**Hand-over after visit: walking combat robot, cat theme**

The customer is a three-person robot-fighting team. They want a walking robot in the shape of a cat, with a bar that spins under its chin. Walkers get a higher weight limit, and the crowd votes for characters. They need two a year: one to fight and one spare.

**Rules and fit**
- 2,270 g at most, ready to fight, with the weapon lock removed.
- It moves on feet that lift off the floor; no wheels.
- Power switch worked from outside, a power lamp, a removable weapon lock, and a stop on loss of signal.
- It travels in their case: 320 x 300 x 200 mm inside.
- Their chargers and packs are 14.8 V.

**Performance**
- Walks at 0.1 m/s or more, forwards and back, and steers.
- Bar at 10,000 rpm, striking less than 20 mm above the floor and at least 30 mm ahead of everything else, without touching the flat arena floor.
- Six minutes at 140 W average.

**What it must survive**
- 2,000 N on the bar's tip, straight back, and 8 N·m as the bar is stopped.
- 200 N from the side on a leg.
- Either walking drive stalled at 1.5 N·m.
- Being thrown and landing on any side, among steel splinters.

**Between fights**
- Battery changed through one cover.
- A broken leg changed without opening the body.

**Money and making**
About €800 a robot for bought parts and material. Our own prototype shop builds it: plastics printing and light machining, one person. We can't print nylon, and we don't cut carbon-fibre sheet.

## Design

**What governs the design**

Mass governs nearly everything. The robot weighs up to 2.27 × 9.81 = 22.3 N. For landings I assume almost 80 times that, shared by the four lower leg pins: about 440 N each. The other cases are the brief's: 2,000 N and 8 N·m at the bar, 200 N on a leg, 1.5 N·m at a stalled drive.

**1. Rigid legs on three cranks**

A jointed walking linkage gives a flatter foot path, but needs many links and pivots, and several feet a side. I use one rigid triangular leg a side, carried on three equal cranks, so every point of it runs in the same circle. The body rests on two front pads and two rear skids while the leg swings forward. The soles then reach 5 mm below them and carry the body along.

With two cranks, an undriven one can flip out of parallel when both lie along the line between their axes. The third, at the ear, is 103 mm above that line and carries the leg through.

**2. A throw of 20 mm**

With 5 mm of lift, a throw r gives a stride of 2√(10r − 25). At 300 rpm, 0.1 m/s needs a 20 mm stride, so r must be at least 12.5 mm. At the other end, the gear motor's 0.7 N·m lifts the whole robot on one side up to r = 0.7 / 22.3 = 31 mm. I take 20 mm: stride 26 mm, 0.13 m/s, and 0.45 N·m at worst.

**3. One gear motor a side, and a belt**

A motor on each lower crank would add 104 g apiece. A front shaft, two pulleys, a belt and a small bearing come to about 41 g, so the belt saves some 126 g a robot and two motors' cost. The 25 mm planetary motor turns the rear crank directly; a 9 mm HTD 3M belt on equal 20-tooth pulleys turns the front one. Different speeds left and right steer.

A 6 mm aluminium bracket carries and cools the motor and holds the front shaft's inner bearing. Each shaft also runs in a flanged F606 at the wall. The flange lies outside, so a side blow goes from crank to hub, bearing ring, plate and wall. The front hub has a round bore, so its crank can be set parallel whatever tooth the belt sits on.

**4. The bar on the motor's bell**

A separate spindle with its own belt would shield the motor, but costs another bearing, two pulleys, a belt and mass. I hang an 800 rpm/V outrunner over the bar and drive it directly; 800 × 14.8 = 11,840 rpm unloaded leaves room for 10,000.

The blow must not go through the motor alone, so a 7075 hub runs in a 6905 bearing close above the bar. The bar's mid-plane is 10.5 mm below that bearing's middle. If the motor's nearer bearing, about 19.5 mm above, takes all the tilting, the 6905 carries 2,000 × (1 + 10.5/19.5) = 3,080 N, against a static rating of about 4,400 N. A milled housing passes the blow to the floor plate through a 45.9 mm spigot.

The bar is 6 mm wear steel, 148 mm long, and balanced by its equal rear arm. The hub's nose centres it, and four M4 screws drive it. At 8 N·m each carries 8 / (4 × 0.00875) = 229 N in shear.

**5. A shell of separate plates**

A one-piece printed tub has fewer joints, but one crack scraps it, and the belts would be hard to reach. I use two printed walls on a flat floor plate, closed by face, back and lid. Wall and ear are one outline, so the cat's ears carry the third cranks.

Nylon and carbon fibre are out, so the prints are PETG and the plates phenolic laminate. Before cut-outs the floor plate is 165 × 176.5 × 3 mm: 122 g in phenolic, 236 g in aluminium. The mass limit can't bear that difference.

**6. Power and safety**

A 4S, 1.0 Ah pack lies behind the weapon, strapped into a tray. Its lead runs through a 60 A fuse and a screw switch in the back panel to a small power board. From there it feeds a 60 A brushless controller, set to draw at most 42 A, and a two-channel brushed one. Motors sit on the body only, so no cable crosses a moving joint. The lock is a 5 mm detent pin through the housing into the bar's slot, put in through the left eye's window.

**Making two a year**

- Walls, face, back, legs, cranks, deck and small guards: printed PETG, with no tooling. Bearing, bush and pin seats are reamed, since printed holes aren't true enough. Pin and shaft seats share a jig so that the throws agree. The weapon cradle is printed on support, since its wings reach below it.
- Floor, lid, eye backing, motor and bearing plates: routed phenolic, flat on both faces.
- Brackets and bar: laser cut, then drilled, reamed or milled only where something seats or is screwed on.
- Housing milled; hub, pins, sleeves, skids and front shafts turned. The shafts are 42CrMo4, hardened and ground.
- Motors, bearings, clamping hubs, pulleys, belts, wire cloth and controllers are bought.

**Assembly and service**

1. Skids, wire cloth and battery tray go on the floor plate.
2. The weapon is built on the bench. The motor's screws are tightened last, once the hub has centred it. Silicone then seals the notch round its leads and, once the weapon is on the floor plate, the 1.5 mm gap between its housing and the cradle's right wing.
3. Each drive is built on its bracket and screwed down; the deck, wired and with its board's joints lacquered, ties the two together.
4. Walls slide over shafts and dowels, then bearing plates, back and face.
5. Cranks and legs follow. The hubs are clamped once the leg hangs, and each side is turned once round.
6. Bar, battery and lid come last; then weigh the robot.

A leg comes off with two screws and a nut. The battery is under the lid's four screws. A belt needs its wall off, which I accept.

**Check against the brief**

- **Mass, 2,270 g:** to be tested. My first estimate was 2,080 g; counted piece by piece with wires it is about 2,260 g. Only sparse infill keeps it there, so nothing can be added.
- **Case:** met; 272 wide, 259 long and 177 high at the worst leg positions.
- **Feet, switch, lamp, lock:** met; soles rise 35 mm.
- **Signal loss:** to be tested; the failsafe must be set and tried.
- **14.8 V:** met.
- **Walking, 0.1 m/s:** 0.13 m/s calculated without slip; to be tested forwards and back, with steering.
- **10,000 rpm:** to be tested under load.
- **Strike height and reach:** met; the bar's top is at 16 mm with the body lifted, and its tip is 38 mm ahead of the foremost paw position.
- **Floor clearance:** 5 mm standing. If only the rear lifts 5 mm, the tip drops 5 × 55/146 = 1.9 mm. The bar's gyroscopic moment adds to that, and at full speed it may graze; to be tested. If it does, pads, skids and legs must hold the body higher, for which the strike height leaves just under 4 mm.
- **Six minutes:** missed with any sensible reserve. 14.8 Wh / 140 W gives 6.3 minutes to empty, 5.1 with a fifth kept back. A larger pack breaks the mass limit. It must still grow to 14 / (0.8 × 14.8) = 1.2 Ah, about 24 g more, so at least 14 g must come out of other parts; which ones has to be worked out.
- **2,000 N on the bar:** met at the 6905; to be tested at the motor's own bearing and the standoffs that hold it, which may see 1,080 N. Check both after each fight. A common 8 × 16 × 5 bearing for the motor's shaft is rated only about 700 N static; unless its maker states enough, the hub needs a second bearing before release.
- **8 N·m stop:** met at the bar and bell screws; the bell's M3 screws carry 267 N each, against about 2,400 N in shear even at class 8.8. A dead stop can be harder.
- **200 N on a leg:** met in the shafts. Midway between the pins, 100 N × 20 mm bends each 6 mm shaft to about 94 MPa. At the heel's end the rear pin takes 200 × 135.5/75 = 361 N, about 340 MPa, or 380 MPa with the shaft's flat, against a yield of about 900 MPa for tempered 42CrMo4. The wall bearings, which take this load axially, the ear axle and the printed leg and cranks are to be tested.
- **Stalled drive:** met in the shafts, at 35 MPa in torsion and about 124 MPa where 75 N at the pin bends them, far below the same yield. If the front crank alone is blocked, the belt pulls 1.5 / 0.00955 = 157 N; belt, pulley set screws and front clamp are to be tested.
- **Landings:** to be tested. 440 N on a pin, 35 mm outside the wall bearing, puts about 730 MPa in the front shaft, more at the rear one's flat, and 900 N on the bearing: near their limit. If either gives, shaft and wall bearing must grow, and their mass be saved elsewhere.
- **Splinters:** to be tested. The rolling bearings are shielded. Wire cloth with 0.5 mm openings covers the floor's 6 mm cooling slots, which alone would let splinters in under the electrics. The lower part of the eye windows stays open for the lock, so wings on the weapon cradle close off the body behind it, and behind the lock's own 5 mm hole. A 1.3 mm slit over the motor plate stays, so lacquer covers the power board's bare joints. Still open are the nose, where the weapon motor's magnets draw steel splinters, and the four 3 mm key holes below the pulleys; they need a screen and plugs. Cloth, wings, silicone and lacquer add about 10 g, and the mass of screen and plugs must be saved elsewhere; one plain washer at each ear pin, in place of two large ones, saves 11 g. The motors' cooling must be tested with the slots covered.
- **Current:** with all motors stalled, 46 + 2 × 9 = 64 A would pass a 60 A plug and switch, bearable for seconds only, and a 70 A fuse wouldn't end it. So the weapon controller limits its supply to 60 − 18 = 42 A, and the fuse is 60 A. The bar spins up more slowly for it.
- **Battery and leg changes:** met.
- **€800:** not costed; bought parts and material must be priced before ordering. Printed PETG, two gear motors instead of four, direct bar drive and stock bearings serve it.

**Five minutes and ten spare grams**

The model that follows doesn't yet have the larger battery given under six minutes, nor the screen and plugs given under splinters. The run time needn't delay a first trial, but must be settled before hand-over.

design.py (build123d, millimetres) builds the pieces and their assembly, and ends with product, the parts list, where each made piece names the folder of its shop programs. Part 1 of 3:

FILE: design.py
"""Walking combat robot in the shape of a cat: two legs on three cranks each, and a bar that spins under its chin."""

import math

from build123d import *

# The robot faces -y; its left side is +x. Side pieces are drawn in (u, v) = (rearward, up), and grow outward.

BASE = (Align.CENTER, Align.CENTER, Align.MIN)
HUNG = (Align.CENTER, Align.CENTER, Align.MAX)
SIDES = (1, -1)  # left, right
QUARTERS = (45, 135, 225, 315)
FLIP = Rot(180, 0, 0)


def sin(angle):
    return math.sin(math.radians(angle))


def cos(angle):
    return math.cos(math.radians(angle))


def tan(angle):
    return math.tan(math.radians(angle))


def polar(radius, angle):
    return radius * cos(angle), radius * sin(angle)


# ---- Holes and fits
CLEAR_M2, CLEAR_M25, CLEAR_M3, CLEAR_M4 = 2.4, 2.9, 3.4, 4.5
SINK_M2, SINK_M3, SINK_M4 = 4.7, 6.9, 9.2  # ISO 10642 countersinks
CBORE_M3, CBORE_M4 = 6, 7.6
PILOT_22, PILOT_29, PILOT_35 = 1.8, 2.4, 2.8  # thread-forming screws in printed plastic
INSERT_M3, INSERT_M4 = (4, 4), (5, 8)  # heat-set inserts: hole, length
INSERT_SPARE = 1.2
WASHER_M4, WASHER_M6, WIDE_WASHER, CHIN_WASHER = (4.3, 9, 0.8), (6.4, 12, 1.6), (3.2, 9, 0.8), (3.2, 12, 0.8)
LEAD_IN, SMALL_LEAD = 0.5, 0.3
PRINT_GAP, PRINT_SLIDE = 0.2, 0.4
PRESS, METAL_PRESS = 0.03, 0.01  # a seat in plastic, or in metal, is so much under the ring or pin that it holds
SLIDE = 0.03  # a seat that only locates is so much over

# ---- Body
BAY = 70  # half the width between the side walls
WALL_T = 12.5
WALL_OUT = BAY + WALL_T
FLOOR_Z, FLOOR_T, FLOOR_FRONT, SHEET_CORNER = 15, 3, -96.5, 1.5
FLOOR_TOP = FLOOR_Z + FLOOR_T
LID_TOP, LID_T = 112, 1.5
LID_Z = LID_TOP - LID_T
LID_FRONT, LID_REAR = -50, 51
CHIN_Y = -97
FACE_LEAN, BACK_LEAN = 27, 29
EAR_R = 30
EAR_Z = FLOOR_TOP + (-CHIN_Y - EAR_R / cos(FACE_LEAN)) / tan(FACE_LEAN)
KNEE_Z, HEEL_Y = 44, 80  # where the back turns under, and where it meets the floor plate


def face_y(z):
    return CHIN_Y + (z - FLOOR_TOP) * tan(FACE_LEAN)


def back_y(z):
    return EAR_R / cos(BACK_LEAN) + (EAR_Z - z) * tan(BACK_LEAN)


FACE = Plane((0, CHIN_Y, FLOOR_TOP), (1, 0, 0), (0, -cos(FACE_LEAN), sin(FACE_LEAN))).location  # y up the slope, z outward
BACK = Plane((0, back_y(KNEE_Z), KNEE_Z), (1, 0, 0), (0, -cos(BACK_LEAN), -sin(BACK_LEAN))).location  # y up the slope, z inward


def side_view(place):
    return place.position.Y, place.position.Z


# ---- Crank axes
THROW = 20
CRANK_Y, CRANK_Z, EAR_AXLE_Z = 37.5, 34, 137
CRANK_ANGLE = {1: -30, -1: 150}

# ---- Side wall
WALL_EDGE, KNEE_R = 1.2, 4
POCKET_DEPTH = 10
FRONT_POCKET = [(-49, 65), (2, 65), (2, 87), (-49, 87)]
REAR_POCKET = [(20, 55), (76, 55), (20, 103)]
FRONT_POCKET_R, REAR_POCKET_R = 1.5, 6
KEY_WAY = 3  # from below to the pulleys' set screws
BOLT_SINK = 6  # counterbores of the face and back bolts
FACE_BOLT_S, FACE_BOLT_DEPTH = (36.5, 80), 5.5
BACK_BOLT_S, BACK_BOLT_DEPTH = (3, 62), 6
FACE_BOLTS = [side_view(FACE * Pos(0, s, -FACE_BOLT_DEPTH)) for s in FACE_BOLT_S]
BACK_BOLTS = [side_view(BACK * Pos(0, s, BACK_BOLT_DEPTH)) for s in BACK_BOLT_S]
WALL_SCREW_Y, WALL_SCREW = (-61, 0, 68), (3, 16)  # from below
TAP_DEPTH = 11.5
EAR_SCREW_Z, EAR_SCREW = 135.5, (3.5, 30)

# ---- Ear panel
PANEL_TOP = (143.5, 19.5)  # height and radius of its crown
PANEL_CORNER = (21.5, 121, 10)
PANEL_LAND, PANEL_STEP = 1, 1.5  # the shoulder that takes a blow from the side
BOSS_D, BOSS_BLEND, BOSS_OUT = 27, 2.5, 88.3
AXLE_SEAT, PANEL_GAP = 72.5, 0.15

# ---- Front pad
PAD_T = 11
PAD = [(-83, 43, 1.5), (-59, 34, 4), (-57, 0, 16), (-95, 0, 11), (-100, 24, 8)]  # corners and their radii
PAD_SCREWS, PAD_SCREW = [(-81, 36), (-72, 24)], (3, 20)
PAD_SPARE_HOLES, PAD_SPARE_D = [(-82, 22), (-66, 32), (-65, 16)], 3

# ---- Face
FACE_T, FACE_EDGE = 12, 2.2
WINDOW_X, WINDOW_S, WINDOW_R = (5.5, 63), (25.5, 92.5), 7
NOSE_S, NOSE_R, NOSE_IN_R, NOSE_LIP = 24, 34, 26.5, 0.8
CHIN_SCREWS = [(x, -91) for x in (-32, 32)]
LID_SCREW_X, LID_SCREW_Y, LID_SPARE_D = 52, 44.5, 4.5
LID_SCREWS = [(x, y) for y in (-LID_SCREW_Y, LID_SCREW_Y) for x in (-LID_SCREW_X, LID_SCREW_X)]
LID_SPARE_HOLES = [(0, y) for y in (-LID_SCREW_Y, LID_SCREW_Y)]
BACKING_T, BACKING_X, BACKING_S = 1.5, 69, (51, 101)
BACKING_SCREWS = [(-40, 96.5), (40, 96.5), (0, 62)]
EYE_X, EYE_S, EYE_R, EYE_IN_R = 39.5, 65.5, 21, 17.5
EYE_T, EYE_FLOOR, PUPIL_T = 4.2, 0.8, 3
GLINTS, GLINT_BLEND, GLINT_RISE = [((3.5, -6.5), 10.3), ((-6.3, 3.5), 4)], 0.7, 0.4
EYE_SCREW = (1.3, 9)
EYE_SCREWS = [(s * EYE_X + EYE_SCREW[0], EYE_S + EYE_SCREW[1]) for s in SIDES]
MOUTH_CENTRE, MOUTH_R, MOUTH_W, MOUTH_T = (15.5, 21.3), 19.3, 2.6, 1.6
MOUTH_FROM, MOUTH_TO = 222, 336
SNOUT_S, SNOUT_D, SNOUT_T = 8.4, 6, 2.4

# ---- Leg
LEG_T, PAW_T = 14.5, 22
LEG_EDGE, LEG_CHAMFER = 3.5, 1.5
APEX_V, APEX_R, APEX_RISE = EAR_AXLE_Z - CRANK_Z, 9, 3.5
FRONT_LEAN, REAR_LEAN, STRUT_W, STRUT_FOOT = 21.5, 33, 12, 80
LEG_BELOW = 15  # from the lower pins to the underside
LEG_WINDOW_V, LEG_WINDOW_R = (3, 34, 24), (16, 4, 9, 4)  # heights of floor, rear and front corner; radii, the top third
PAW_TOE, PAW_HUMP, PAW_WRIST = (-76, 7 - LEG_BELOW, 7), (-57, 12.5 - LEG_BELOW, 12.5), -47  # two circles, and where it ends
PAW_BLEND = 7.3
TOE_GROOVE, TOE_DEPTH, TOE_ARC = 3, 0.6, (130, 135)
HEEL = [(52, -LEG_BELOW, 0), (110, -LEG_BELOW, 10), (70, 31, 6), (52, 31, 0)]
LEG_PINS = [(-CRANK_Y, 0), (CRANK_Y, 0), (0, APEX_V)]
PIN_RECESS, PIN_BORE = (11, 3), 6.6
SOLE_U, SOLE_T, SOLE_W = (-72, 82), 4, 10

# ---- Cranks and pins
CRANK_R, LOWER_CRANK_R, CRANK_TIP_R, CRANK_EDGE = 15, 16.3, 9, 2.5
EAR_CRANK_IN, CRANK_OUT, PIN_BOSS_D = 91, 109, 12
PENNY_WASHER = (6.4, 20, 1.5)
BUSH = (6, 8, 10, 12, 1)  # bore, outside, length, flange, flange thickness
END_PLAY = 0.2
THRUST_X = 113  # the face of the washer that a leg's bush runs against
LEG_X = THRUST_X + END_PLAY + BUSH[4]
PIN_D, PIN_HEAD, PIN_SEAT = 6, (8, 2.5), 99.2  # a seat pressed into the crank; its hexagon head, and where that bears
PIN_END = LEG_X + LEG_T - PIN_RECESS[1] + END_PLAY
PIN_SEAT_L, PIN_L = THRUST_X - END_PLAY - PIN_SEAT, PIN_END - PIN_SEAT
LOWER_JOURNAL, EAR_JOURNAL = 5.8, 5.3  # their play takes up what throws and centres differ by
PIN_TAP = (8.5, 11)  # M3 in a lower pin: thread, and drilled depth
PIN_STUD, PIN_RELIEF = 8, (2.3, 1.1)  # M3 on an ear pin: its length, and the relief at its shoulder
SLEEVE_D, SLEEVE_BORE, EAR_NUT_ROOM = 5.94, 4.1, 15  # the ear crank's journal
SLEEVE_END = EAR_CRANK_IN + BUSH[2] - BUSH[4] + END_PLAY
SLEEVE_SEAT_L, SLEEVE_L = BOSS_OUT + 1 - AXLE_SEAT, SLEEVE_END - AXLE_SEAT
HUB_X, HUB_T, HUB_D, HUB_PCD = 88.5, 8, 32, 16 / cos(45)  # four M4 on a square of 16
CRANK_CBORE = (7.4, 4.6)
HUB_PINCH = (5.2, 5)  # the pinch screw: off the axis, and its seat above the slit
HUB_PINCH_DEPTH, HUB_BOSS = 14, (8, 1.8)
PINCH = Location((HUB_PINCH[0], -HUB_PINCH[1], HUB_T / 2), (90, 0, 0))
HUB_TURN = (225, 135)  # front and rear hub, from the crank arm
PLATE_W, PLATE_T, PLATE_R, PLATE_HOLES, PLATE_WAIST = 30, 3, 4, 22, (14, 1.5)
PLATE_SIDE_HOLES, PLATE_HOLE_D = 24, 3.2

# ---- Leg drive
SHAFT_D, SHAFT_FLAT, SHAFT_SEAT = 6, 5.5, 5.99
SHAFT_OUT = HUB_X + HUB_T + 4  # its end centres the crank
SHAFT_BEARING, BEARING_FLANGE = (6, 17, 6, 8.7), (19, 1.2)  # F606: bore, outside, width, inner ring; its flange
INNER_BEARING, INNER_FLANGE = (6, 13, 5, 8.2), (15, 1.1)  # F686
BRACKET_X, BRACKET_T, BRACKET_BAR, BRACKET_POST, BRACKET_BLEND = 48.5, 6, 9, 7, 2
BRACKET_RINGS = (19, 26)  # round the front bearing, and behind the gearbox
BRACKET_OUT, BRACKET_SCREW_X = BRACKET_X + BRACKET_T, BRACKET_X + BRACKET_T / 2
BRACKET_TOP = 2 * CRANK_Z - FLOOR_TOP
FOOT_SCREW_Y, DECK_SCREW_Y, BRACKET_TAP = (-27, 52), (22.5, 52), (8, 10)  # M3: thread, and drilled depth
DOWEL, DOWEL_Y = (4, 28), (-10, 10)
MOTOR_D, MOTOR_GEAR, MOTOR_CAN, MOTOR_BOSS, MOTOR_PCD, MOTOR_THREAD = 25, 21, 25, (12, 1.5), 18, 5
BRACKET_SEATS = [(-CRANK_Y, INNER_BEARING[1] - METAL_PRESS), (CRANK_Y, MOTOR_BOSS[0] + SLIDE), *[(y, DOWEL[0] - 2 * METAL_PRESS) for y in DOWEL_Y]]
MOTOR_OUTLET = (2, 7, 4)  # where the insulated leads leave the end cap
PULLEY_X = 56.6
PULLEY_TEETH, PULLEY_OD, PULLEY_L, PULLEY_FACE = 20, 18.34, 20.2, 10.3  # HTD 3M
PULLEY_FLANGE, PULLEY_HUB = (23, 1.2), (14, 7.5)
PULLEY_GROOVE = (2, 1.84, 1.28, 0.88)  # mouth, bottom, depth, corner
PULLEY_SET = ((0, SHAFT_FLAT - SHAFT_D / 2), (90, SHAFT_D / 2))  # each set screw's direction, and where it bears
BELT_PITCH, BELT_W, BELT_TEETH, BELT_BACK, BELT_LAND, BELT_PHASE = 3, 9, 70, 0.8, 0.38, 0.5
BELT_TOOTH = [(0.35, 1.15), (0.65, 0.94), (0.88, 0.55), (1.1, 0)]
FRONT_SHAFT_X = 44.5
CLIP = (5, 11, 0.7, 4.1)  # DIN 6799: groove, outside, thickness, gap
CLIP_GROOVE_W = 0.75
CLIP_X = BRACKET_X - INNER_FLANGE[1] - CLIP[2]
KEY_X = PULLEY_X + PULLEY_L - PULLEY_HUB[1] / 2
FRONT_SHAFT_FLAT = (69, 77)  # under the pulley; the end is round, so that its crank can be set parallel whatever tooth the belt sits on

# ---- Weapon
WEAPON_Y = -67
BLADE_Z, BLADE_T, BLADE_R = 5, 6, 74
BLADE_W, BLADE_HEAD_W, BLADE_NECK, BLADE_BLEND = 28.5, 48, 57.5, 8
BLADE_SLOT = (25.5, 62, 13.6)  # from, to, width
BLADE_BOSS_R, BLADE_RECESS, BLADE_PCD = 19, 2, 17.5
ROTOR_D, ROTOR_Z, ROTOR_TOP, ROTOR_BELL, ROTOR_WALL = 48, 29.5, 46, 5, 2.7
ROTOR_SHAFT, ROTOR_STUB, ROTOR_PCD = 8, 4, 15  # its face has a stub of the shaft and four M3
STATOR_D, STATOR_BORE, STATOR_Z, STATOR_T, STATOR_SLOTS = 42, 20, 35.5, 10, 12
MOTOR_BASE_D, MOTOR_BASE_Z, MOTOR_BASE_VENT, VENT_TURN = 49, 46.5, (11.5, 4), 30
MOTOR_SCREWS = [polar(19, a) for a in (63, 117, 243, 297)]
MOTOR_ROOM_R = 26
WEAPON_BEARING = (25, 42, 9, 30.2)  # 6905, close over the blade
HOUSING_T, HOUSING_R, HOUSING_BLEND, HOUSING_BORE = 5, 25.5, 4.5, WEAPON_BEARING[1] + 0.02  # the outer ring floats
HOUSING_TOP = FLOOR_TOP + HOUSING_T
SPIGOT_HOLE, SPIGOT_D, SPIGOT_L, HOUSING_LIP = 46, 45.9, 5.5, (38.5, 1)  # the spigot passes blows into the floor plate; the lip keeps the rotor in
HOUSING_FEET, FOOT_R = [(31.5, -7), (27.5, 18)], 4.5  # on each side, from the weapon's axis
POSTS, POST_R, STANDOFF = [(31.5, 9), (21, 26)], 6, (8, 30)  # likewise
HOUSING_SCREWS, STANDOFFS = ([(s * x, y) for x, y in places for s in SIDES] for places in (HOUSING_FEET, POSTS))
WEAPON_BEARING_Z, WEAPON_HUB_Z = HOUSING_TOP - WEAPON_BEARING[2], BLADE_Z + BLADE_T - BLADE_RECESS
WEAPON_HUB_D, WEAPON_HUB_L, WEAPON_HUB_SEAT = 29, ROTOR_Z - WEAPON_HUB_Z, WEAPON_BEARING[0] + METAL_PRESS
WEAPON_HUB_NOSE, WEAPON_HUB_WEB, WEAPON_HUB_TAP = (WEAPON_BEARING[0] - SLIDE, 4.5), 7.5, (10, 12.5)  # M4: thread, and drilled depth
TOP_PLATE_Z, TOP_PLATE_T, TOP_PLATE_R = HOUSING_TOP + STANDOFF[1], 3, 25.5
TOP_PLATE_X, TOP_PLATE_Y, TOP_PLATE_BORE = 37, (-63.5, -35), 15
CRADLE_X, CRADLE_Y, CRADLE_WALL, CRADLE_NOTCH = 37.3, (2, 15), 2, (10, 4.5)  # its ends, from the weapon's axis
WING_X, WING_T, WING_TOP, WING_GAP = BAY - PRINT_SLIDE, 1.2, 73, 0.5  # the cradle's wings reach out to the walls, and up behind the eye backing
WING_FOOT = {1: 41, -1: CRADLE_X}  # where each begins beside the housing; the left one clears the lock's lug
LEAD_OFFSET = 1.1  # of the phase leads from the middle of their vent
LOCK_AT, LOCK_HOLE, LOCK_WAY, LOCK_LEAD, LOCK_LUG_R = (46, 0), 5.15, 9, 0.8, 5  # from the weapon's axis, over the blade's slot; reached through the left window
LOCK_PIN, LOCK_BALL = (5, 10, 6), (2, 0.45)  # diameter, grip and tip; the ball, and how far it stands out
LOCK_BOSS_D, LOCK_BOSS_L = 8.6, LOCK_PIN[1] - END_PLAY - HOUSING_T  # under the lug, through the floor plate: with the lug it fills the pin's grip
LOCK_SHOULDER, LOCK_TAB, LOCK_EYE, LOCK_RING = (8, 2), (3, 8), (2.4, 7.3), (22, 1.5)
LOCK_LIES = (-45, 108)  # drawn for the fight, it lies behind the robot

# ---- Back, skids and electrics
BACK_T, BACK_SKIN, BACK_FOOT, BACK_RIM, BACK_POCKET_X, BACK_BOSS = 12, 2.5, 10, 4, 66, (11, 13)
BACK_SCREWS = [(x, HEEL_Y - BACK_FOOT / 2 + 0.5) for x in (-30, 30)]
VENT, VENT_X, VENTS = (26, 6), 25, (9.5, 5)  # under each gear motor: length and width, middle, pitch and number
VENT_MESH = (96, 32, 0.4)  # over them all, between the brackets
SKID_D, SKID_EDGE, SKID_WEB, SKID_CBORE = 18, 3, 7, 8
SKIDS = [(64 * s, 60) for s in SIDES]
BATTERY, BATTERY_R, BATTERY_Y, FOAM_T = (72, 35, 30), 3, -10, 2
TRAY_T, TRAY_WINDOW, TRAY_BOSS, TRAY_SCREW = 3.6, (18, 25, 22), (8, 11), (3, 12)  # a window's length, width and place
TRAY_PITCH, TRAY_ROOM, TRAY_EDGE = (26, 45), 1, 1.5  # a boss at each corner of the strap's tunnel; its flat stands off the battery, with round edges
BATTERY_Z = FLOOR_TOP + TRAY_T + FOAM_T
BATTERY_TOP = BATTERY_Z + BATTERY[2]
BUFFER, BUFFER_Z = (30, 12, 12), 35.5  # foam between each end of the battery and a bracket; fingers grip the battery above it
STRAP_W, STRAP_T, STRAP_TUNNEL = 16, 1, (17.5, 1.4)
DECK_T, DECK_Y, DECK_WINDOW, DECK_EAR = 3, (10, 64), (28, 32), (66, 24, 39)  # the ear's reach, front and rear
DECK_TOP = BRACKET_TOP + DECK_T
DECK_SCREWS = [(s * BRACKET_SCREW_X, y) for s in SIDES for y in DECK_SCREW_Y]
FOOT_SCREWS = [(s * BRACKET_SCREW_X, y) for s in SIDES for y in FOOT_SCREW_Y]
WALL_SCREWS = [(s * (BAY + WALL_T / 2), y) for s in SIDES for y in WALL_SCREW_Y]
TRAY_SCREWS = [(s * TRAY_PITCH[0] / 2, BATTERY_Y + k * TRAY_PITCH[1] / 2) for s in SIDES for k in SIDES]
WEAPON_SCREWS = [(x, WEAPON_Y + y) for x, y in HOUSING_SCREWS]
FLOOR_PLAIN = BACK_SCREWS + CHIN_SCREWS + [(s * KEY_X, k * CRANK_Y) for s in SIDES for k in SIDES]
FLOOR_SUNK = WEAPON_SCREWS + FOOT_SCREWS + WALL_SCREWS + TRAY_SCREWS  # flush, over the bar
BOARD, BOARD_T, BOARD_R, BOARD_Y, BOARD_POST = (48, 38), 1.6, 3, 43, (7, 5)
BOARD_HOLES, BOARD_HOLE_D = [(x * 19.5, y * 14.5) for x in SIDES for y in SIDES], 3.2
BOARD_PADS = {"weapon": (18.5, 7.2, 4.5), "battery": (10.5, 8.8, 3), "drive": (-19, 5, 1.8)}  # x, pitch and hole; plus behind, minus in front
LAMP_PADS, LAMP_PITCH = (-8, -13), 2.5
BOARD_Z = DECK_TOP + BOARD_POST[1]
BOARD_TOP = BOARD_Z + BOARD_T
WEAPON_ESC, WEAPON_ESC_AT = (20, 40, 10), (37, 43)
DRIVE_ESC, DRIVE_ESC_AT, MOTOR_SOCKETS = (20, 32, 8), (-37, 46), (5, 55.5)  # its two sockets: off its middle, and y
RECEIVER, RECEIVER_AT, AERIAL = (26, 16, 10), (0, 94), (1.2, 28)
SERVO_PLUG, SERVO_SINK, SERVO_PITCH = (7.8, 2.5, 14), 6, 3.5
SWITCH, SWITCH_AT, SWITCH_HOLES, SWITCH_KEY_D = (19, 13, 7), (2, 58), 13, 5
LAMP_AT, LAMP_D, LAMP_SEAT = (-24, 58), 5, 6
XT60, XT30 = ((16, 8, 10), (13.5, 6, 7)), ((10.2, 5.2, 6), (8.6, 3.8, 4.5))  # the body of a half, and the keyed nose
MR60, JST_XH = ((22, 8, 10), (19.5, 6, 7)), ((7.4, 5.8, 7), (5.8, 4.2, 5.5))
JST_PLUG = ((*JST_XH[0][:2], 2), JST_XH[1])
PLUG_GRIP = 0.04
PLUG_AT, PHASE_PLUG_AT = (-36, 14), (62, 26)  # where their halves meet
FUSE_HOLDER, FUSE_X, FUSE = (40, 12, 20), 10, (29.2, 8.9, 21.6)  # MAXI blade fuse: its body, without the blades
FUSE_SINK, FUSE_BLADE = 6, (8, 0.8, 12.7, 16.3)  # width, thickness, length, pitch
TIE, TIE_SLOT = (2.5, 1), (4, 2)
PLUG_TIE_X, FUSE_TIE_X, PHASE_TIE_Y = PLUG_AT[0] + 5, FUSE_X - 17.5, PHASE_PLUG_AT[1] + 5.5


def lobes(*circles):
    """The outline round circles (u, v, r), listed anticlockwise: their arcs, and the tangents between them."""
    touch = []
    for (u0, v0, r0), (u1, v1, r1) in zip(circles, circles[1:] + circles[:1]):
        touch.append(math.degrees(math.atan2(v1 - v0, u1 - u0) - math.acos((r0 - r1) / math.hypot(u1 - u0, v1 - v0))))
    with BuildSketch(mode=Mode.PRIVATE) as outline:
        with BuildLine():
            arcs = [CenterArc((u, v), r, touch[k - 1], (touch[k] - touch[k - 1]) % 360) for k, (u, v, r) in enumerate(circles)]
            for before, after in zip(arcs, arcs[1:] + arcs[:1]):
                Line(before @ 1, after @ 0)
        make_face()
    return outline.sketch


def rounded(corners):
    """A polygon whose corners (u, v, r) each have a radius of their own."""
    with BuildSketch(mode=Mode.PRIVATE) as outline:
        Polygon(*[(u, v) for u, v, r in corners], align=None)
        for u, v, r in corners:
            if r:
                fillet(outline.vertices().sort_by_distance((u, v, 0))[0], r)
    return outline.sketch


def top_edges(part):
    return part.faces().sort_by(Axis.Z)[-1].outer_wire().edges()


def bed_edges(part):
    return part.faces().sort_by(Axis.Z)[0].outer_wire().edges()


def mouths(part, d, z):
    """The round edges of diameter d at height z."""
    return [e for e in part.edges().filter_by(GeomType.CIRCLE) if abs(2 * e.radius - d) < 0.01 and abs(e.arc_center.Z - z) < 0.01]


def on_side(s, x, y=0, z=0, turn=0):
    """A place on the left (1) or right (-1) side, x from the middle; its z points outward."""
    return Plane((s * x, y, z), (0, s, 0), (s, 0, 0)).location * Rot(0, 0, turn)


EAR_SCREW_AT = Plane((face_y(EAR_SCREW_Z), EAR_SCREW_Z, WALL_T / 2), (0, 0, 1), (-cos(FACE_LEAN), sin(FACE_LEAN), 0)).location  # z out of the wall's edge
EAR_SCREWS_AT = [EAR_SCREW_AT, Location((0, 0, WALL_T), (0, 180, 0)) * EAR_SCREW_AT]
PLATE_SCREWS = [(u * PLATE_HOLES / 2, v * PLATE_HOLES / 2) for u in SIDES for v in SIDES]
PLATE_SIDE_SCREWS = [(0, v * PLATE_SIDE_HOLES / 2) for v in SIDES]
SERVO_SOCKETS = [Location((RECEIVER[0] / 2 - SERVO_SINK, k * SERVO_PITCH, RECEIVER[2] / 2), (0, 90, 0)) for k in (-1, 0, 1)]


# ================================================================ Printed body
def panel_outline(gap=0):
    u, v, r = PANEL_CORNER
    return lobes((0, PANEL_TOP[0], PANEL_TOP[1] + gap), (-u, v, r + gap), (u, v, r + gap))


def panel_blank(gap=0):
    """Stepped at 45 degrees behind its inner face; with a gap, the window that it seats in."""
    land = PANEL_LAND + gap
    with BuildPart(mode=Mode.PRIVATE) as blank:
        with BuildSketch(Plane.XY.offset(land)):
            add(panel_outline(gap + PANEL_STEP / 2))
        extrude(amount=WALL_T - land)
        chamfer(bed_edges(blank), PANEL_STEP)
        with BuildSketch():
            add(panel_outline(gap - PANEL_STEP / 2))
        extrude(amount=land)
    return blank.part


def make_left_wall():
    crown = [(u, EAR_Z + v) for u, v in (polar(EAR_R, BACK_LEAN), polar(EAR_R, 90), polar(EAR_R, 180 - FACE_LEAN))]
    with BuildPart() as wall:
        with BuildSketch() as outline:
            with BuildLine():
                Polyline(crown[2], (CHIN_Y, FLOOR_TOP), (HEEL_Y, FLOOR_TOP), (back_y(KNEE_Z), KNEE_Z), crown[0])
                ThreePointArc(*crown)
            make_face()
            fillet(outline.vertices().sort_by(Axis.X)[-1], KNEE_R)
        extrude(amount=WALL_T)
        fillet(top_edges(wall).filter_by(lambda e: e.center().Y > FLOOR_TOP + 1), WALL_EDGE)
        split(bisect_by=Plane.YZ.offset(FLOOR_FRONT))  # its tip ends flush with the floor plate
        with BuildSketch(Plane.XY.offset(WALL_T)):
            add(rounded([(u, v, FRONT_POCKET_R) for u, v in FRONT_POCKET]))
            add(rounded([(u, v, REAR_POCKET_R) for u, v in REAR_POCKET]))
        extrude(amount=-POCKET_DEPTH, mode=Mode.SUBTRACT)
        add(panel_blank(PANEL_GAP), mode=Mode.SUBTRACT)
        with Locations((-CRANK_Y, CRANK_Z), (CRANK_Y, CRANK_Z)):  # seats that centre the F606 bearings, and with them their plates
            Hole((SHAFT_BEARING[1] + SLIDE) / 2)
        chamfer([e for w in wall.faces().sort_by(Axis.Z)[-1].inner_wires() for e in w.edges()], LEAD_IN)
        with Locations(Plane.XY.offset(WALL_T)):
            with Locations(*FACE_BOLTS, *BACK_BOLTS):
                CounterBoreHole(CLEAR_M4 / 2, CBORE_M4 / 2, BOLT_SINK)
            with Locations(*PAD_SCREWS):
                Hole(PILOT_29 / 2, WALL_T - 2)
            with Locations((-CRANK_Y, CRANK_Z), (CRANK_Y, CRANK_Z)):
                with Locations(*PLATE_SCREWS):
                    Hole(PILOT_29 / 2, WALL_T - 1.5)
                with Locations(*PLATE_SIDE_SCREWS):
                    Hole(PILOT_22 / 2, WALL_T - 5.5)
        with BuildSketch():  # a hole and a slot for the bracket's dowels
            with Locations((DOWEL_Y[0], CRANK_Z)):
                Circle((DOWEL[0] + SLIDE) / 2)
            with Locations((DOWEL_Y[1], CRANK_Z)):
                SlotCenterToCenter(1.5, DOWEL[0] + PRINT_GAP)
        extrude(amount=BRACKET_X + DOWEL[1] - BAY + 2, mode=Mode.SUBTRACT)
        chamfer(mouths(wall, DOWEL[0] + SLIDE, 0), LEAD_IN)
        with Locations(*[Location((y, FLOOR_TOP, WALL_T / 2), (90, 0, 0)) for y in WALL_SCREW_Y]):
            Hole(PILOT_29 / 2, WALL_SCREW[1] - FLOOR_T + 1.5)
        with Locations(*[Location((s * CRANK_Y, FLOOR_TOP, KEY_X - BAY), (90, 0, 0)) for s in SIDES]):
            Hole(KEY_WAY / 2, CRANK_Z - FLOOR_TOP)
        with Locations(*EAR_SCREWS_AT):
            CounterSinkHole(EAR_SCREW[0] / 2 + 0.15, EAR_SCREW[0], EAR_SCREW[1], 90)
            Cylinder(EAR_SCREW[0], 2, align=BASE, mode=Mode.SUBTRACT)
    return wall.part


def make_right_wall():
    return mirror(make_left_wall(), Plane.YZ)


def make_ear_panel():
    boss_top = BOSS_OUT - BAY
    with BuildPart() as panel:
        add(panel_blank())
        chamfer(top_edges(panel), LEAD_IN)
        with Locations((0, EAR_AXLE_Z)):
            Cylinder(BOSS_D / 2, boss_top, align=BASE)
        fillet(mouths(panel, BOSS_D, WALL_T), BOSS_BLEND)
        fillet(mouths(panel, BOSS_D, boss_top), 1.5)
        with Locations(Pos(0, EAR_AXLE_Z) * FLIP):
            CounterBoreHole((PIN_D - PRESS) / 2, CBORE_M4 / 2, AXLE_SEAT - BAY)
        chamfer(mouths(panel, PIN_D - PRESS, boss_top), SMALL_LEAD)
        with Locations(*EAR_SCREWS_AT):
            Hole(PILOT_35 / 2, EAR_SCREW[1] + 1.5)
    return panel.part


def make_front_pad():
    with BuildPart() as pad:
        with BuildSketch():
            add(rounded(PAD))
            with Locations(*PAD_SPARE_HOLES):
                Circle(PAD_SPARE_D / 2, mode=Mode.SUBTRACT)
        extrude(amount=PAD_T)
        chamfer([*top_edges(pad), *bed_edges(pad)], LEAD_IN)
        with Locations(*[Pos(u, v, PAD_T) for u, v in PAD_SCREWS], *[Pos(u, v) * FLIP for u, v in PAD_SCREWS]):  # either face may be the outer one
            CounterSinkHole(CLEAR_M3 / 2, PAD_SCREW[0] + PRINT_GAP / 2, PAD_T / 2, 90)
    return pad.part


def make_face_frame():
    """Drawn on its slope: x across, y up the face, the front at z = 0."""
    upright = FACE.inverse()
    length = (LID_Z - FLOOR_TOP) / cos(FACE_LEAN)
    rake = FACE_T * tan(FACE_LEAN)
    with BuildSketch(mode=Mode.PRIVATE) as openings:
        with Locations(*[(s * sum(WINDOW_X) / 2, sum(WINDOW_S) / 2) for s in SIDES]):
            RectangleRounded(WINDOW_X[1] - WINDOW_X[0], WINDOW_S[1] - WINDOW_S[0], WINDOW_R)
        with Locations((0, NOSE_S)):
            Circle(NOSE_R, mode=Mode.SUBTRACT)
            Circle(NOSE_IN_R)
        with Locations((0, WINDOW_S[0] - NOSE_R / 2)):
            Rectangle(2 * NOSE_R, NOSE_R, mode=Mode.SUBTRACT)
    with BuildPart() as face:
        with BuildSketch(Plane.YZ):
            Polygon((0, 0), (rake, -FACE_T), (length + rake, -FACE_T), (length, 0), align=None)
        extrude(amount=BAY, both=True)
        extrude(openings.sketch, amount=FACE_T, dir=(0, 0, -1), mode=Mode.SUBTRACT)
        fillet([e for w in face.faces().sort_by(Axis.Z)[-1].inner_wires() for e in w.edges()], FACE_EDGE)
        with Locations(upright * Pos(0, WEAPON_Y, FLOOR_Z)):  # room for the weapon motor and its plate
            Cylinder(MOTOR_ROOM_R, TOP_PLATE_Z + TOP_PLATE_T + 0.5 - FLOOR_Z, align=BASE, mode=Mode.SUBTRACT)
        with BuildSketch():  # a lip in place of a feather edge
            with Locations((0, (WEAPON_Y - CHIN_Y - NOSE_LIP * cos(FACE_LEAN)) / sin(FACE_LEAN))):
                Ellipse(MOTOR_ROOM_R, MOTOR_ROOM_R / sin(FACE_LEAN))
            with Locations((0, NOSE_S)):
                Circle(NOSE_IN_R - FACE_EDGE, mode=Mode.INTERSECT)
        extrude(amount=-FACE_T / 4, mode=Mode.SUBTRACT)
        with Locations(*[Location((s * BAY, at, -FACE_BOLT_DEPTH), (0, 90, 0)) for s in SIDES for at in FACE_BOLT_S]):
            Hole(CLEAR_M4 / 2, BAY - WINDOW_X[1] + 1)
        with Locations(*[upright * Pos(x, y, LID_Z) for x, y in LID_SCREWS[:2] + LID_SPARE_HOLES[:1]], *[upright * Pos(x, y, FLOOR_TOP) for x, y in CHIN_SCREWS]):
            Hole(INSERT_M3[0] / 2, INSERT_M3[1] + INSERT_SPARE)
        with Locations(*[(x, s, -FACE_T) for x, s in BACKING_SCREWS]):
            Hole(PILOT_22 / 2, 6.5)
    return face.part


def pupil_outline(gap=0):
    with BuildSketch(mode=Mode.PRIVATE) as outline:
        Circle(EYE_IN_R - gap)
        for at, radius in GLINTS:
            with Locations(at):
                Circle(radius + gap, mode=Mode.SUBTRACT)
        fillet([v for v in outline.vertices() if len({round(e.radius, 2) for e in outline.edges() if e.distance_to(v) < 0.01}) > 1], GLINT_BLEND - gap)
    return outline.sketch


def make_eye():
    with BuildPart() as eye:
        Cylinder(EYE_R, EYE_T, align=BASE)
        fillet(top_edges(eye), 0.8)
        with BuildSketch(Plane.XY.offset(EYE_FLOOR)):
            add(pupil_outline())
        extrude(amount=EYE_T, mode=Mode.SUBTRACT)
        for at, radius in GLINTS:  # each stands out as a disc of its own
            with Locations((*at, EYE_T)):
                Cylinder(radius - GLINT_RISE, GLINT_RISE, align=BASE)
        with Locations(EYE_SCREW):
            Hole(CLEAR_M25 / 2)
    return eye.part


def make_pupil():
    with BuildPart() as pupil:
        extrude(pupil_outline(PRINT_GAP), amount=PUPIL_T)
        with Locations(EYE_SCREW):
            Hole(CLEAR_M25 / 2)
    return pupil.part


def make_mouth():
    with BuildPart() as mouth:
        with BuildSketch():
            with BuildLine() as lip:
                CenterArc(MOUTH_CENTRE, MOUTH_R, MOUTH_FROM, MOUTH_TO - MOUTH_FROM)
            trace(lip.line, MOUTH_W)
            mirror(about=Plane.YZ)
        extrude(amount=MOUTH_T)
        with Locations((0, SNOUT_S)):
            Cylinder(SNOUT_D / 2, SNOUT_T, align=BASE)
        fillet(top_edges(mouth), 0.6)
    return mouth.part


# ================================================================ Legs and cranks
def make_left_leg():
    """Drawn from the middle between its lower pins."""
    crown = APEX_V + APEX_RISE

    def front(v, inset=0):
        return -(APEX_R - inset) / cos(FRONT_LEAN) - (crown - v) * tan(FRONT_LEAN), v

    def rear(v, inset=0):
        return (APEX_R - inset) / cos(REAR_LEAN) + (crown - v) * tan(REAR_LEAN), v

    def peak(inset=0):
        return rear(crown + (rear(crown, inset)[0] - front(crown, inset)[0]) / (tan(FRONT_LEAN) + tan(REAR_LEAN)), inset)

    foot = rear(crown - (STRUT_FOOT - rear(crown)[0]) / tan(REAR_LEAN))
    window = [(0, LEG_WINDOW_V[0]), rear(LEG_WINDOW_V[1], STRUT_W), peak(STRUT_W), front(LEG_WINDOW_V[2], STRUT_W)]
    seat, depth = BUSH[1] - PRESS, BUSH[2] - BUSH[4] + END_PLAY
    with BuildPart() as leg:
        with BuildSketch():
            add(rounded([(*front(-LEG_BELOW), 0), (STRUT_FOOT, -LEG_BELOW, 0), (*foot, 0), (*peak(), APEX_R)]))
            add(rounded([(*corner, r) for corner, r in zip(window, LEG_WINDOW_R)]), mode=Mode.SUBTRACT)
        extrude(amount=LEG_T)
        fillet(top_edges(leg).filter_by(lambda e: e.center().Y > 0), LEG_EDGE)
        chamfer(bed_edges(leg).filter_by(lambda e: e.center().Y > 0), LEG_CHAMFER)
        chamfer(leg.faces().sort_by(Axis.Z)[-1].inner_wires()[0].edges(), 1)
        with BuildPart() as heel:
            extrude(rounded(HEEL), amount=LEG_T, dir=(0, 0, 1))
            chamfer(top_edges(heel).filter_by(lambda e: e.center().X > HEEL[0][0] + 1 and e.center().Y > 0.1 - LEG_BELOW), 0.6)
        with Locations((PAW_WRIST, -LEG_BELOW)):  # the strut's rounded edge stops at the paw
            Box(2 * LEG_EDGE, 2 * PAW_HUMP[2], LEG_T, align=Align.MIN)
        with BuildPart() as paw:
            with BuildSketch():
                add(lobes(PAW_TOE, PAW_HUMP))
                with Locations((PAW_HUMP[0], -LEG_BELOW)):
                    Rectangle(PAW_WRIST - PAW_HUMP[0], 2 * PAW_HUMP[2], align=Align.MIN)
                split(bisect_by=Plane.YZ.offset(PAW_WRIST), keep=Keep.BOTTOM)
            extrude(amount=PAW_T)
            fillet(top_edges(paw).sort_by(Axis.X)[-1], PAW_BLEND)
            for k in (1, 2):  # grooves between the toes
                with BuildSketch(Plane(Pos(*PAW_TOE[:2], k * PAW_T / 3) * Rot(0, 0, TOE_ARC[0]) * Rot(90, 0, 0))) as groove:
                    with Locations((PAW_TOE[2] + TOE_GROOVE - TOE_DEPTH, 0)):
                        Circle(TOE_GROOVE)
                revolve(axis=Axis((*PAW_TOE[:2], 0), (0, 0, 1)), revolution_arc=TOE_ARC[1], mode=Mode.SUBTRACT)
        with Locations(*[(u, v, LEG_T) for u, v in LEG_PINS]):
            CounterBoreHole(PIN_BORE / 2, PIN_RECESS[0] / 2, PIN_RECESS[1])
        with Locations(*LEG_PINS):
            Cylinder(seat / 2, depth, align=BASE, mode=Mode.SUBTRACT)
            with Locations((0, 0, depth)):
                Cone(seat / 2, PIN_BORE / 2, 1, align=BASE, mode=Mode.SUBTRACT)
        chamfer(mouths(leg, seat, 0), 0.4)
    return leg.part


def make_right_leg():
    return mirror(make_left_leg(), Plane.YZ)


def make_sole():
    with BuildPart() as sole:
        with BuildSketch():
            RectangleRounded(SOLE_U[1] - SOLE_U[0], SOLE_W, 2)
        extrude(amount=SOLE_T)
    return sole.part


def crank_blank(radius, inner, edge, boss_top):
    """From its inner face; the pin's head lies in a hexagon, which keeps it from turning."""
    seat = PIN_SEAT - inner
    with BuildPart(mode=Mode.PRIVATE) as blank:
        with BuildSketch():
            add(lobes((0, 0, radius), (THROW, 0, CRANK_TIP_R)))
        extrude(amount=CRANK_OUT - inner)
        fillet(top_edges(blank), edge)
        chamfer(bed_edges(blank), LEAD_IN)
        with Locations((THROW, 0)):
            Cylinder(PIN_BOSS_D / 2, boss_top - inner, align=BASE)
            Hole((PIN_D - PRESS) / 2)
        with BuildSketch(), Locations((THROW, 0)):
            RegularPolygon((PIN_HEAD[0] + PRINT_GAP) / 2, 6, major_radius=False)
        extrude(amount=seat, mode=Mode.SUBTRACT)
        chamfer(mouths(blank, PIN_D - PRESS, seat), SMALL_LEAD)
    return blank.part


def make_ear_crank():
    thickness, seat = CRANK_OUT - EAR_CRANK_IN, BUSH[1] - PRESS
    with BuildPart() as crank:
        add(crank_blank(CRANK_R, EAR_CRANK_IN, CRANK_EDGE, THRUST_X - WASHER_M6[2]))
        with Locations((0, 0, thickness)):
            CounterBoreHole(seat / 2, EAR_NUT_ROOM / 2, thickness - BUSH[2] + BUSH[4])
        chamfer(mouths(crank, seat, 0), 0.4)
        fillet(mouths(crank, EAR_NUT_ROOM, thickness), CRANK_EDGE / 2)
    return crank.part


def make_lower_crank():
    inner = HUB_X + HUB_T
    with BuildPart() as crank:
        add(crank_blank(LOWER_CRANK_R, inner, LEAD_IN, THRUST_X - WASHER_M6[2]))
        Hole((SHAFT_D + SLIDE) / 2)  # on the shaft's end: it and the pin's seat set the throw
        chamfer(mouths(crank, SHAFT_D + SLIDE, 0), SMALL_LEAD)
        with Locations((0, 0, CRANK_OUT - inner)), PolarLocations(HUB_PCD / 2, 4, 45):
            CounterBoreHole(CLEAR_M4 / 2, CRANK_CBORE[0] / 2, CRANK_CBORE[1])
    return crank.part


def pin_blank(journal):
    """From under its head."""
    with BuildPart(mode=Mode.PRIVATE) as blank:
        with BuildSketch():
            RegularPolygon(PIN_HEAD[0] / 2, 6, major_radius=False)
        extrude(amount=-PIN_HEAD[1])
        with BuildSketch(Plane.XZ):
            Polygon((0, 0), (PIN_D / 2, 0), (PIN_D / 2, PIN_SEAT_L - SMALL_LEAD), (journal / 2, PIN_SEAT_L), (journal / 2, PIN_L), (0, PIN_L), align=None)
        revolve(axis=Axis.Z)
        chamfer(top_edges(blank), SMALL_LEAD)
    return blank.part


def make_lower_crank_pin():
    with BuildPart() as pin:
        add(pin_blank(LOWER_JOURNAL))
        with Locations((0, 0, PIN_L)):
            CounterBoreHole(2.5 / 2, 3 / 2, *PIN_TAP)
    return pin.part


def make_ear_crank_pin():
    neck, width = PIN_RELIEF
    with BuildPart() as pin:
        add(pin_blank(EAR_JOURNAL))
        with Locations((0, 0, PIN_L)):
            Cylinder(neck / 2, width, align=BASE)
        with Locations((0, 0, PIN_L + width)):
            Cylinder(3 / 2, PIN_STUD - width, align=BASE)
        chamfer(top_edges(pin), SMALL_LEAD)
    return pin.part


def make_blade():
    head = math.sqrt(BLADE_R**2 - (BLADE_HEAD_W / 2) ** 2)
    with BuildPart() as blade:
        with BuildSketch() as plan:
            with BuildLine():
                Polyline((BLADE_HEAD_W / 2, head), (BLADE_W / 2, BLADE_NECK), (BLADE_W / 2, 0), (-BLADE_W / 2, 0), (-BLADE_W / 2, BLADE_NECK), (-BLADE_HEAD_W / 2, head))
                ThreePointArc((-BLADE_HEAD_W / 2, head), (0, BLADE_R), (BLADE_HEAD_W / 2, head))
            make_face()
            mirror(about=Plane.XZ)  # the rear arm balances it
            Circle(BLADE_BOSS_R)
            fillet(plan.vertices().filter_by(lambda v: abs(abs(v.X) - BLADE_W / 2) < 0.01 and abs(v.Y) > 1), BLADE_BLEND)
            with Locations(*[(0, s * (BLADE_SLOT[0] + BLADE_SLOT[1]) / 2) for s in SIDES]):
                SlotOverall(BLADE_SLOT[1] - BLADE_SLOT[0], BLADE_SLOT[2], 90, mode=Mode.SUBTRACT)
        extrude(amount=BLADE_T)
        with Locations((0, 0, BLADE_T)):  # the hub's nose centres it, and takes its blows
            Hole(WEAPON_BEARING[0] / 2, BLADE_RECESS)
        chamfer(mouths(blade, WEAPON_BEARING[0], BLADE_T), SMALL_LEAD)
        with Locations(FLIP), PolarLocations(BLADE_PCD / 2, 4, 45):
            CounterSinkHole(CLEAR_M4 / 2, SINK_M4 / 2, counter_sink_angle=90)
    return blade.part


def make_floor_plate():
    with BuildPart() as floor:
        with BuildSketch():
            with Locations((0, (FLOOR_FRONT + HEEL_Y) / 2)):
                RectangleRounded(2 * WALL_OUT, HEEL_Y - FLOOR_FRONT, SHEET_CORNER)
            with Locations((0, WEAPON_Y)):
                Circle(SPIGOT_HOLE / 2, mode=Mode.SUBTRACT)
                with Locations(LOCK_AT):
                    Circle(LOCK_WAY / 2, mode=Mode.SUBTRACT)
            with Locations(*[(s * VENT_X, CRANK_Y) for s in SIDES]), GridLocations(VENTS[0], 1, VENTS[1], 1):  # air to the gear motors
                SlotOverall(*VENT, 90, mode=Mode.SUBTRACT)
        extrude(amount=FLOOR_T)
        with Locations(*FLOOR_PLAIN):
            Hole(CLEAR_M3 / 2)
        with Locations(*SKIDS):
            Hole(CLEAR_M4 / 2)
        with Locations(*[Pos(x, y) * FLIP for x, y in FLOOR_SUNK]):
            CounterSinkHole(CLEAR_M3 / 2, SINK_M3 / 2, counter_sink_angle=90)
    return floor.part


def make_lid():
    with BuildPart() as lid:
        with BuildSketch():
            with Locations((0, (LID_FRONT + LID_REAR) / 2)):
                RectangleRounded(2 * (BAY - PRINT_GAP), LID_REAR - LID_FRONT, SHEET_CORNER)
            with Locations(*LID_SCREWS):
                Circle(CLEAR_M3 / 2, mode=Mode.SUBTRACT)
            with Locations(*LID_SPARE_HOLES):
                Circle(LID_SPARE_D / 2, mode=Mode.SUBTRACT)
        extrude(amount=LID_T)
    return lid.part


def make_eye_backing():
    with BuildPart() as backing:
        with BuildSketch():
            with Locations((0, sum(BACKING_S) / 2)):
                RectangleRounded(2 * BACKING_X, BACKING_S[1] - BACKING_S[0], SHEET_CORNER)
            with Locations(*BACKING_SCREWS):
                Circle(CLEAR_M2 / 2, mode=Mode.SUBTRACT)
            with Locations(*EYE_SCREWS):
                Circle(CLEAR_M25 / 2, mode=Mode.SUBTRACT)
        extrude(amount=BACKING_T)
    return backing.part


def make_motor_plate():
    """Drawn from the weapon's axis."""
    front, rear = (y - WEAPON_Y for y in TOP_PLATE_Y)
    with BuildPart() as plate:
        with BuildSketch() as plan:
            with Locations((0, (front + rear) / 2)):
                RectangleRounded(2 * TOP_PLATE_X, rear - front, 3)
            Circle(TOP_PLATE_R)
            fillet(plan.vertices().filter_by(lambda v: abs(v.Y - front) < 0.01 and abs(v.X) < TOP_PLATE_R), 1.8)
            Circle(TOP_PLATE_BORE / 2, mode=Mode.SUBTRACT)
            with Locations(*MOTOR_SCREWS, *STANDOFFS):  # their play lets the motor line up with the bearing below
                Circle(CLEAR_M4 / 2, mode=Mode.SUBTRACT)
        extrude(amount=TOP_PLATE_T)
    return plate.part


def make_bearing_plate():
    radius, depth = PLATE_WAIST
    with BuildPart() as plate:
        with BuildSketch():
            RectangleRounded(PLATE_W, PLATE_W, PLATE_R)
            with Locations(*[(s * (PLATE_W / 2 + radius - depth), 0) for s in SIDES]):
                Circle(radius, mode=Mode.SUBTRACT)
            Circle((SHAFT_BEARING[1] - PRESS) / 2, mode=Mode.SUBTRACT)  # seat of an F606
            with Locations(*PLATE_SCREWS):
                Circle(PLATE_HOLE_D / 2, mode=Mode.SUBTRACT)
            with Locations(*PLATE_SIDE_SCREWS):
                Circle(CLEAR_M2 / 2, mode=Mode.SUBTRACT)
        extrude(amount=PLATE_T)
    return plate.part

# ================================================================ Inside
def make_back_panel():
    """Drawn on its slope: x across, y up the back, the outside at z = 0"""
    upright, level, skin = BACK.inverse(), BACK_T / cos(BACK_LEAN), BACK_SKIN / cos(BACK_LEAN)
    low, high = FLOOR_TOP + BACK_RIM, LID_Z - BACK_RIM
    with BuildPart() as back:
        with BuildSketch(Plane(upright * Plane.YZ.location)):
            Polygon((HEEL_Y, FLOOR_TOP), (back_y(KNEE_Z), KNEE_Z), (back_y(LID_Z), LID_Z), (back_y(LID_Z) - level, LID_Z),
                    (back_y(KNEE_Z) - level, KNEE_Z), (HEEL_Y - BACK_FOOT, FLOOR_TOP), align=None)
        extrude(amount=BAY, both=True)
        with BuildPart(mode=Mode.SUBTRACT):  # hollow, but for its rim and the screws' bosses
            with BuildSketch(Plane(upright * Plane.YZ.location)):
                Polygon((0, low), (HEEL_Y + 1 - skin, low), (back_y(KNEE_Z) - skin, KNEE_Z), (back_y(high) - skin, high), (0, high), align=None)
            extrude(amount=BACK_POCKET_X, both=True)
            with Locations(*[upright * Pos(x, y, LID_Z) for x, y in LID_SCREWS[2:] + LID_SPARE_HOLES[1:]]):
                Box(BACK_FOOT, 3 * BACK_T, 2 * BACK_RIM, align=HUNG, mode=Mode.SUBTRACT)
            with Locations(*[(s * (BAY - BACK_BOSS[0] / 2), at) for s in SIDES for at in BACK_BOLT_S]):
                Box(*BACK_BOSS, 3 * BACK_T, mode=Mode.SUBTRACT)
            with Locations(*[upright * Pos(x, y, FLOOR_TOP) for x, y in BACK_SCREWS]):
                Box(BACK_FOOT, 3 * BACK_T, TAP_DEPTH + 2, align=BASE, mode=Mode.SUBTRACT)
        with Locations(*[Location((s * BAY, at, BACK_BOLT_DEPTH), (0, 90, 0)) for s in SIDES for at in BACK_BOLT_S]):
            Hole(INSERT_M4[0] / 2, INSERT_M4[1] + INSERT_SPARE)
        with Locations(*[upright * Pos(x, y, LID_Z) for x, y in LID_SCREWS[2:] + LID_SPARE_HOLES[1:]]):
            Hole(INSERT_M3[0] / 2, INSERT_M3[1] + INSERT_SPARE)
        with Locations(*[upright * Pos(x, y, FLOOR_TOP) for x, y in BACK_SCREWS]):
            Hole(PILOT_29 / 2, TAP_DEPTH)
        with Locations(SWITCH_AT):
            Hole(SWITCH_KEY_D / 2)
            with GridLocations(SWITCH_HOLES, 1, 2, 1):
                Hole(CLEAR_M2 / 2)
        with Locations(LAMP_AT):
            Cylinder(LAMP_D, LAMP_SEAT, align=BASE)
            Hole((LAMP_D + PRINT_GAP) / 2)
    return back.part


def make_drive_bracket():
    """Carries and cools the gear motor, and holds the front shaft's inner bearing; either face may be the outer one"""
    half, faces = CRANK_Z - FLOOR_TOP, (Pos(0, 0, BRACKET_T), FLIP)
    posts = [(y, -1) for y in FOOT_SCREW_Y] + [(y, 1) for y in DECK_SCREW_Y]
    with BuildPart() as bracket:
        with BuildSketch() as outline:
            Rectangle(2 * CRANK_Y, BRACKET_BAR)
            for s, d in zip((-1, 1), BRACKET_RINGS):
                with Locations((s * CRANK_Y, 0)):
                    Circle(d / 2)
            with Locations(*[(y, v * half / 2) for y, v in posts]):
                Rectangle(BRACKET_POST, half)
            fillet(outline.vertices().filter_by(lambda p: abs(p.Y) < half - 1 and abs(p.Y) > 1), BRACKET_BLEND)
        extrude(amount=BRACKET_T)
        for y, d in BRACKET_SEATS:
            with Locations((y, 0)):
                Hole(d / 2)
            chamfer([e for e in mouths(bracket, d, 0) + mouths(bracket, d, BRACKET_T) if abs(e.arc_center.X - y) < 0.01], SMALL_LEAD)
        with Locations(*[Pos(CRANK_Y, 0) * face for face in faces]), PolarLocations(MOTOR_PCD / 2, 4, 45):
            CounterSinkHole(CLEAR_M2 / 2, SINK_M2 / 2, counter_sink_angle=90)
        with Locations(*[Location((y, v * half, BRACKET_T / 2), (-90 * v, 0, 0)) for y, v in posts]):
            CounterBoreHole(2.5 / 2, 3 / 2, *BRACKET_TAP)
    return bracket.part


def make_weapon_cradle():
    """Guards battery and leads from the motor's bell; threaded on the standoffs, and drawn from the weapon's axis."""
    (front, rear), height = CRADLE_Y, STANDOFF[1] - PRINT_GAP  # the plate clamps on the standoffs
    with BuildPart() as cradle:
        with BuildSketch():
            Circle(MOTOR_ROOM_R + CRADLE_WALL)
            split(bisect_by=Plane.XZ.offset(-front), keep=Keep.BOTTOM)
            add(rounded([(-CRADLE_X, front, 1), (CRADLE_X, front, 1), (CRADLE_X, rear, 5), (-CRADLE_X, rear, 5)]))
            with Locations(*STANDOFFS[2:]):
                Circle(POST_R + PRINT_SLIDE)
            Circle(MOTOR_ROOM_R, mode=Mode.SUBTRACT)
            with Locations(*STANDOFFS):
                Circle((STANDOFF[0] + PRINT_SLIDE) / 2, mode=Mode.SUBTRACT)
        extrude(amount=height)
        with Locations(Rot(0, 0, VENT_TURN) * Pos(MOTOR_ROOM_R, LEAD_OFFSET, height)):  # way for the phase leads
            Box(MOTOR_ROOM_R, *CRADLE_NOTCH, align=HUNG, mode=Mode.SUBTRACT)
        with Locations((CRADLE_X, POSTS[0][1], height)):  # opened to the standoff's middle, so that no feather edge is left
            Box(CRADLE_X / 2, rear - POSTS[0][1], CRADLE_NOTCH[1], align=(Align.MAX, Align.MIN, Align.MAX), mode=Mode.SUBTRACT)
        top = WING_TOP - HOUSING_TOP
        low_y, high_y = (face_y(HOUSING_TOP + z) + (FACE_T + BACKING_T + WING_GAP) / cos(FACE_LEAN) - WEAPON_Y for z in (height, top))
        for s, foot in WING_FOOT.items():  # wings close off the body behind the eye windows, which stay open for the lock
            with BuildSketch(Plane.YZ.offset(s * CRADLE_X)):
                Polygon((low_y, 0), (rear, 0), (rear, top), (high_y, top), (low_y, height), align=None)
            extrude(amount=s * WING_T)
            with Locations((s * (WING_X + CRADLE_X) / 2, rear - WING_T / 2)):
                Box(WING_X - CRADLE_X, WING_T, top, align=BASE)
            with Locations((s * (WING_X + foot) / 2, rear - WING_T / 2)):
                Box(WING_X - foot, WING_T, HOUSING_T - PRINT_GAP, align=HUNG)
    return cradle.part


def make_battery_tray():
    """The strap runs through its tunnel, above the floor plate, and pulls close to the four screws"""
    length, width, place = TRAY_WINDOW
    with BuildSketch(mode=Mode.PRIVATE) as bars:
        with GridLocations(TRAY_PITCH[0], 1, 2, 1):
            SlotCenterToCenter(TRAY_PITCH[1], TRAY_BOSS[0], 90)
    with BuildPart() as tray:
        with BuildSketch():
            RectangleRounded(*BATTERY[:2], BATTERY_R)
            add(bars.sketch)
            with GridLocations(2 * place, 1, 2, 1):
                RectangleRounded(length, width, BATTERY_R, mode=Mode.SUBTRACT)
        extrude(amount=TRAY_T)
        Box(STRAP_TUNNEL[0], BATTERY[1], STRAP_TUNNEL[1], align=BASE, mode=Mode.SUBTRACT)
        with BuildSketch() as bosses:
            add(bars.sketch)
            Rectangle(BATTERY[0], BATTERY[1] + 2 * TRAY_ROOM, mode=Mode.SUBTRACT)
            fillet(bosses.vertices().filter_by(lambda v: abs(v.Y) < TRAY_PITCH[1] / 2 - 1), TRAY_EDGE)
        extrude(amount=TRAY_BOSS[1])
        chamfer(tray.edges().group_by(Axis.Z)[-1], LEAD_IN)
        with GridLocations(*TRAY_PITCH, 2, 2):
            Hole(PILOT_29 / 2)
    return tray.part


def make_deck():
    """Ties the two brackets together and carries the electrics"""
    with BuildPart() as deck:
        with BuildSketch():
            with Locations((0, sum(DECK_Y) / 2)):
                RectangleRounded(2 * BRACKET_OUT, DECK_Y[1] - DECK_Y[0], 4)
            with Locations((DECK_EAR[0], DECK_EAR[1])):  # for the weapon motor's plug
                RectangleRounded(DECK_EAR[0] - BRACKET_X, DECK_EAR[2] - DECK_EAR[1], 2, align=(Align.MAX, Align.MIN))
            with Locations((0, BOARD_Y)):  # air to the board and the motors
                RectangleRounded(*DECK_WINDOW, 4, mode=Mode.SUBTRACT)
                with GridLocations(2 * BOARD_PADS["weapon"][0], 1, 2, 1):
                    RectangleRounded(DECK_WINDOW[0] / 2, DECK_WINDOW[1] / 2, 2, mode=Mode.SUBTRACT)
            with Locations(*DECK_SCREWS):
                Circle(CLEAR_M3 / 2, mode=Mode.SUBTRACT)
            with Locations((PLUG_TIE_X, DECK_Y[0] + XT60[0][1] + TIE_SLOT[1] / 2), (FUSE_TIE_X, DECK_Y[0] + FUSE_HOLDER[1] + TIE_SLOT[1] / 2)):
                Rectangle(*TIE_SLOT, mode=Mode.SUBTRACT)
            with Locations((DECK_EAR[0] - MR60[0][1] - TIE_SLOT[1] / 2, PHASE_TIE_Y)):
                Rectangle(*TIE_SLOT, 90, mode=Mode.SUBTRACT)
        extrude(amount=DECK_T)
        with Locations(*[(x, BOARD_Y + y) for x, y in BOARD_HOLES]):
            Cylinder(BOARD_POST[0] / 2, DECK_T + BOARD_POST[1], align=BASE)
            Hole(PILOT_29 / 2)
    return deck.part


def make_power_board():
    """Joins battery, both controllers and the lamp"""
    with BuildPart() as board:
        with BuildSketch():
            RectangleRounded(*BOARD, BOARD_R)
            with Locations(*BOARD_HOLES):
                Circle(BOARD_HOLE_D / 2, mode=Mode.SUBTRACT)
            for x, pitch, hole in BOARD_PADS.values():
                with Locations((x, 0)), GridLocations(1, pitch, 1, 2):
                    Circle(hole / 2, mode=Mode.SUBTRACT)
        extrude(amount=BOARD_T)
    return board.part


def make_vent_mesh():
    """Wire cloth over the floor's cooling slots"""
    with BuildPart() as mesh:
        Box(*VENT_MESH, align=BASE)
    return mesh.part


def make_battery_pad():
    with BuildPart() as pad:
        with BuildSketch():
            RectangleRounded(BATTERY[0] - 2, BATTERY[1] - 3, 3)
        extrude(amount=FOAM_T)
    return pad.part


def make_battery_buffer():
    with BuildPart() as buffer:
        with BuildSketch():
            RectangleRounded(*BUFFER[:2], 3)
        extrude(amount=BUFFER[2])
    return buffer.part


def make_rear_skid():
    with BuildPart() as skid:
        Cylinder(SKID_D / 2, FLOOR_Z, align=BASE)
        fillet(bed_edges(skid), SKID_EDGE)
        with Locations(FLIP):
            CounterBoreHole(CLEAR_M4 / 2, SKID_CBORE / 2, FLOOR_Z - SKID_WEB)
    return skid.part


def make_front_shaft():
    """From its inner end; the flat faces +x."""
    with BuildPart() as shaft:
        Cylinder(SHAFT_SEAT / 2, SHAFT_OUT - FRONT_SHAFT_X, align=BASE)
        chamfer(shaft.edges().filter_by(GeomType.CIRCLE), LEAD_IN)
        with Locations((0, 0, CLIP_X + CLIP[2] - CLIP_GROOVE_W - FRONT_SHAFT_X)):
            Cylinder(SHAFT_D, CLIP_GROOVE_W, align=BASE, mode=Mode.SUBTRACT)
            Cylinder(CLIP[0] / 2, CLIP_GROOVE_W, align=BASE)
        with Locations((SHAFT_FLAT - SHAFT_D / 2, 0, FRONT_SHAFT_FLAT[0] - FRONT_SHAFT_X)):
            Box(SHAFT_D, SHAFT_D, FRONT_SHAFT_FLAT[1] - FRONT_SHAFT_FLAT[0], align=(Align.MIN, Align.CENTER, Align.MIN), mode=Mode.SUBTRACT)
    return shaft.part


def ring(bore, outside, length):
    with BuildPart() as tube:
        Cylinder(outside / 2, length, align=BASE)
        Hole(bore / 2)
    return tube.part
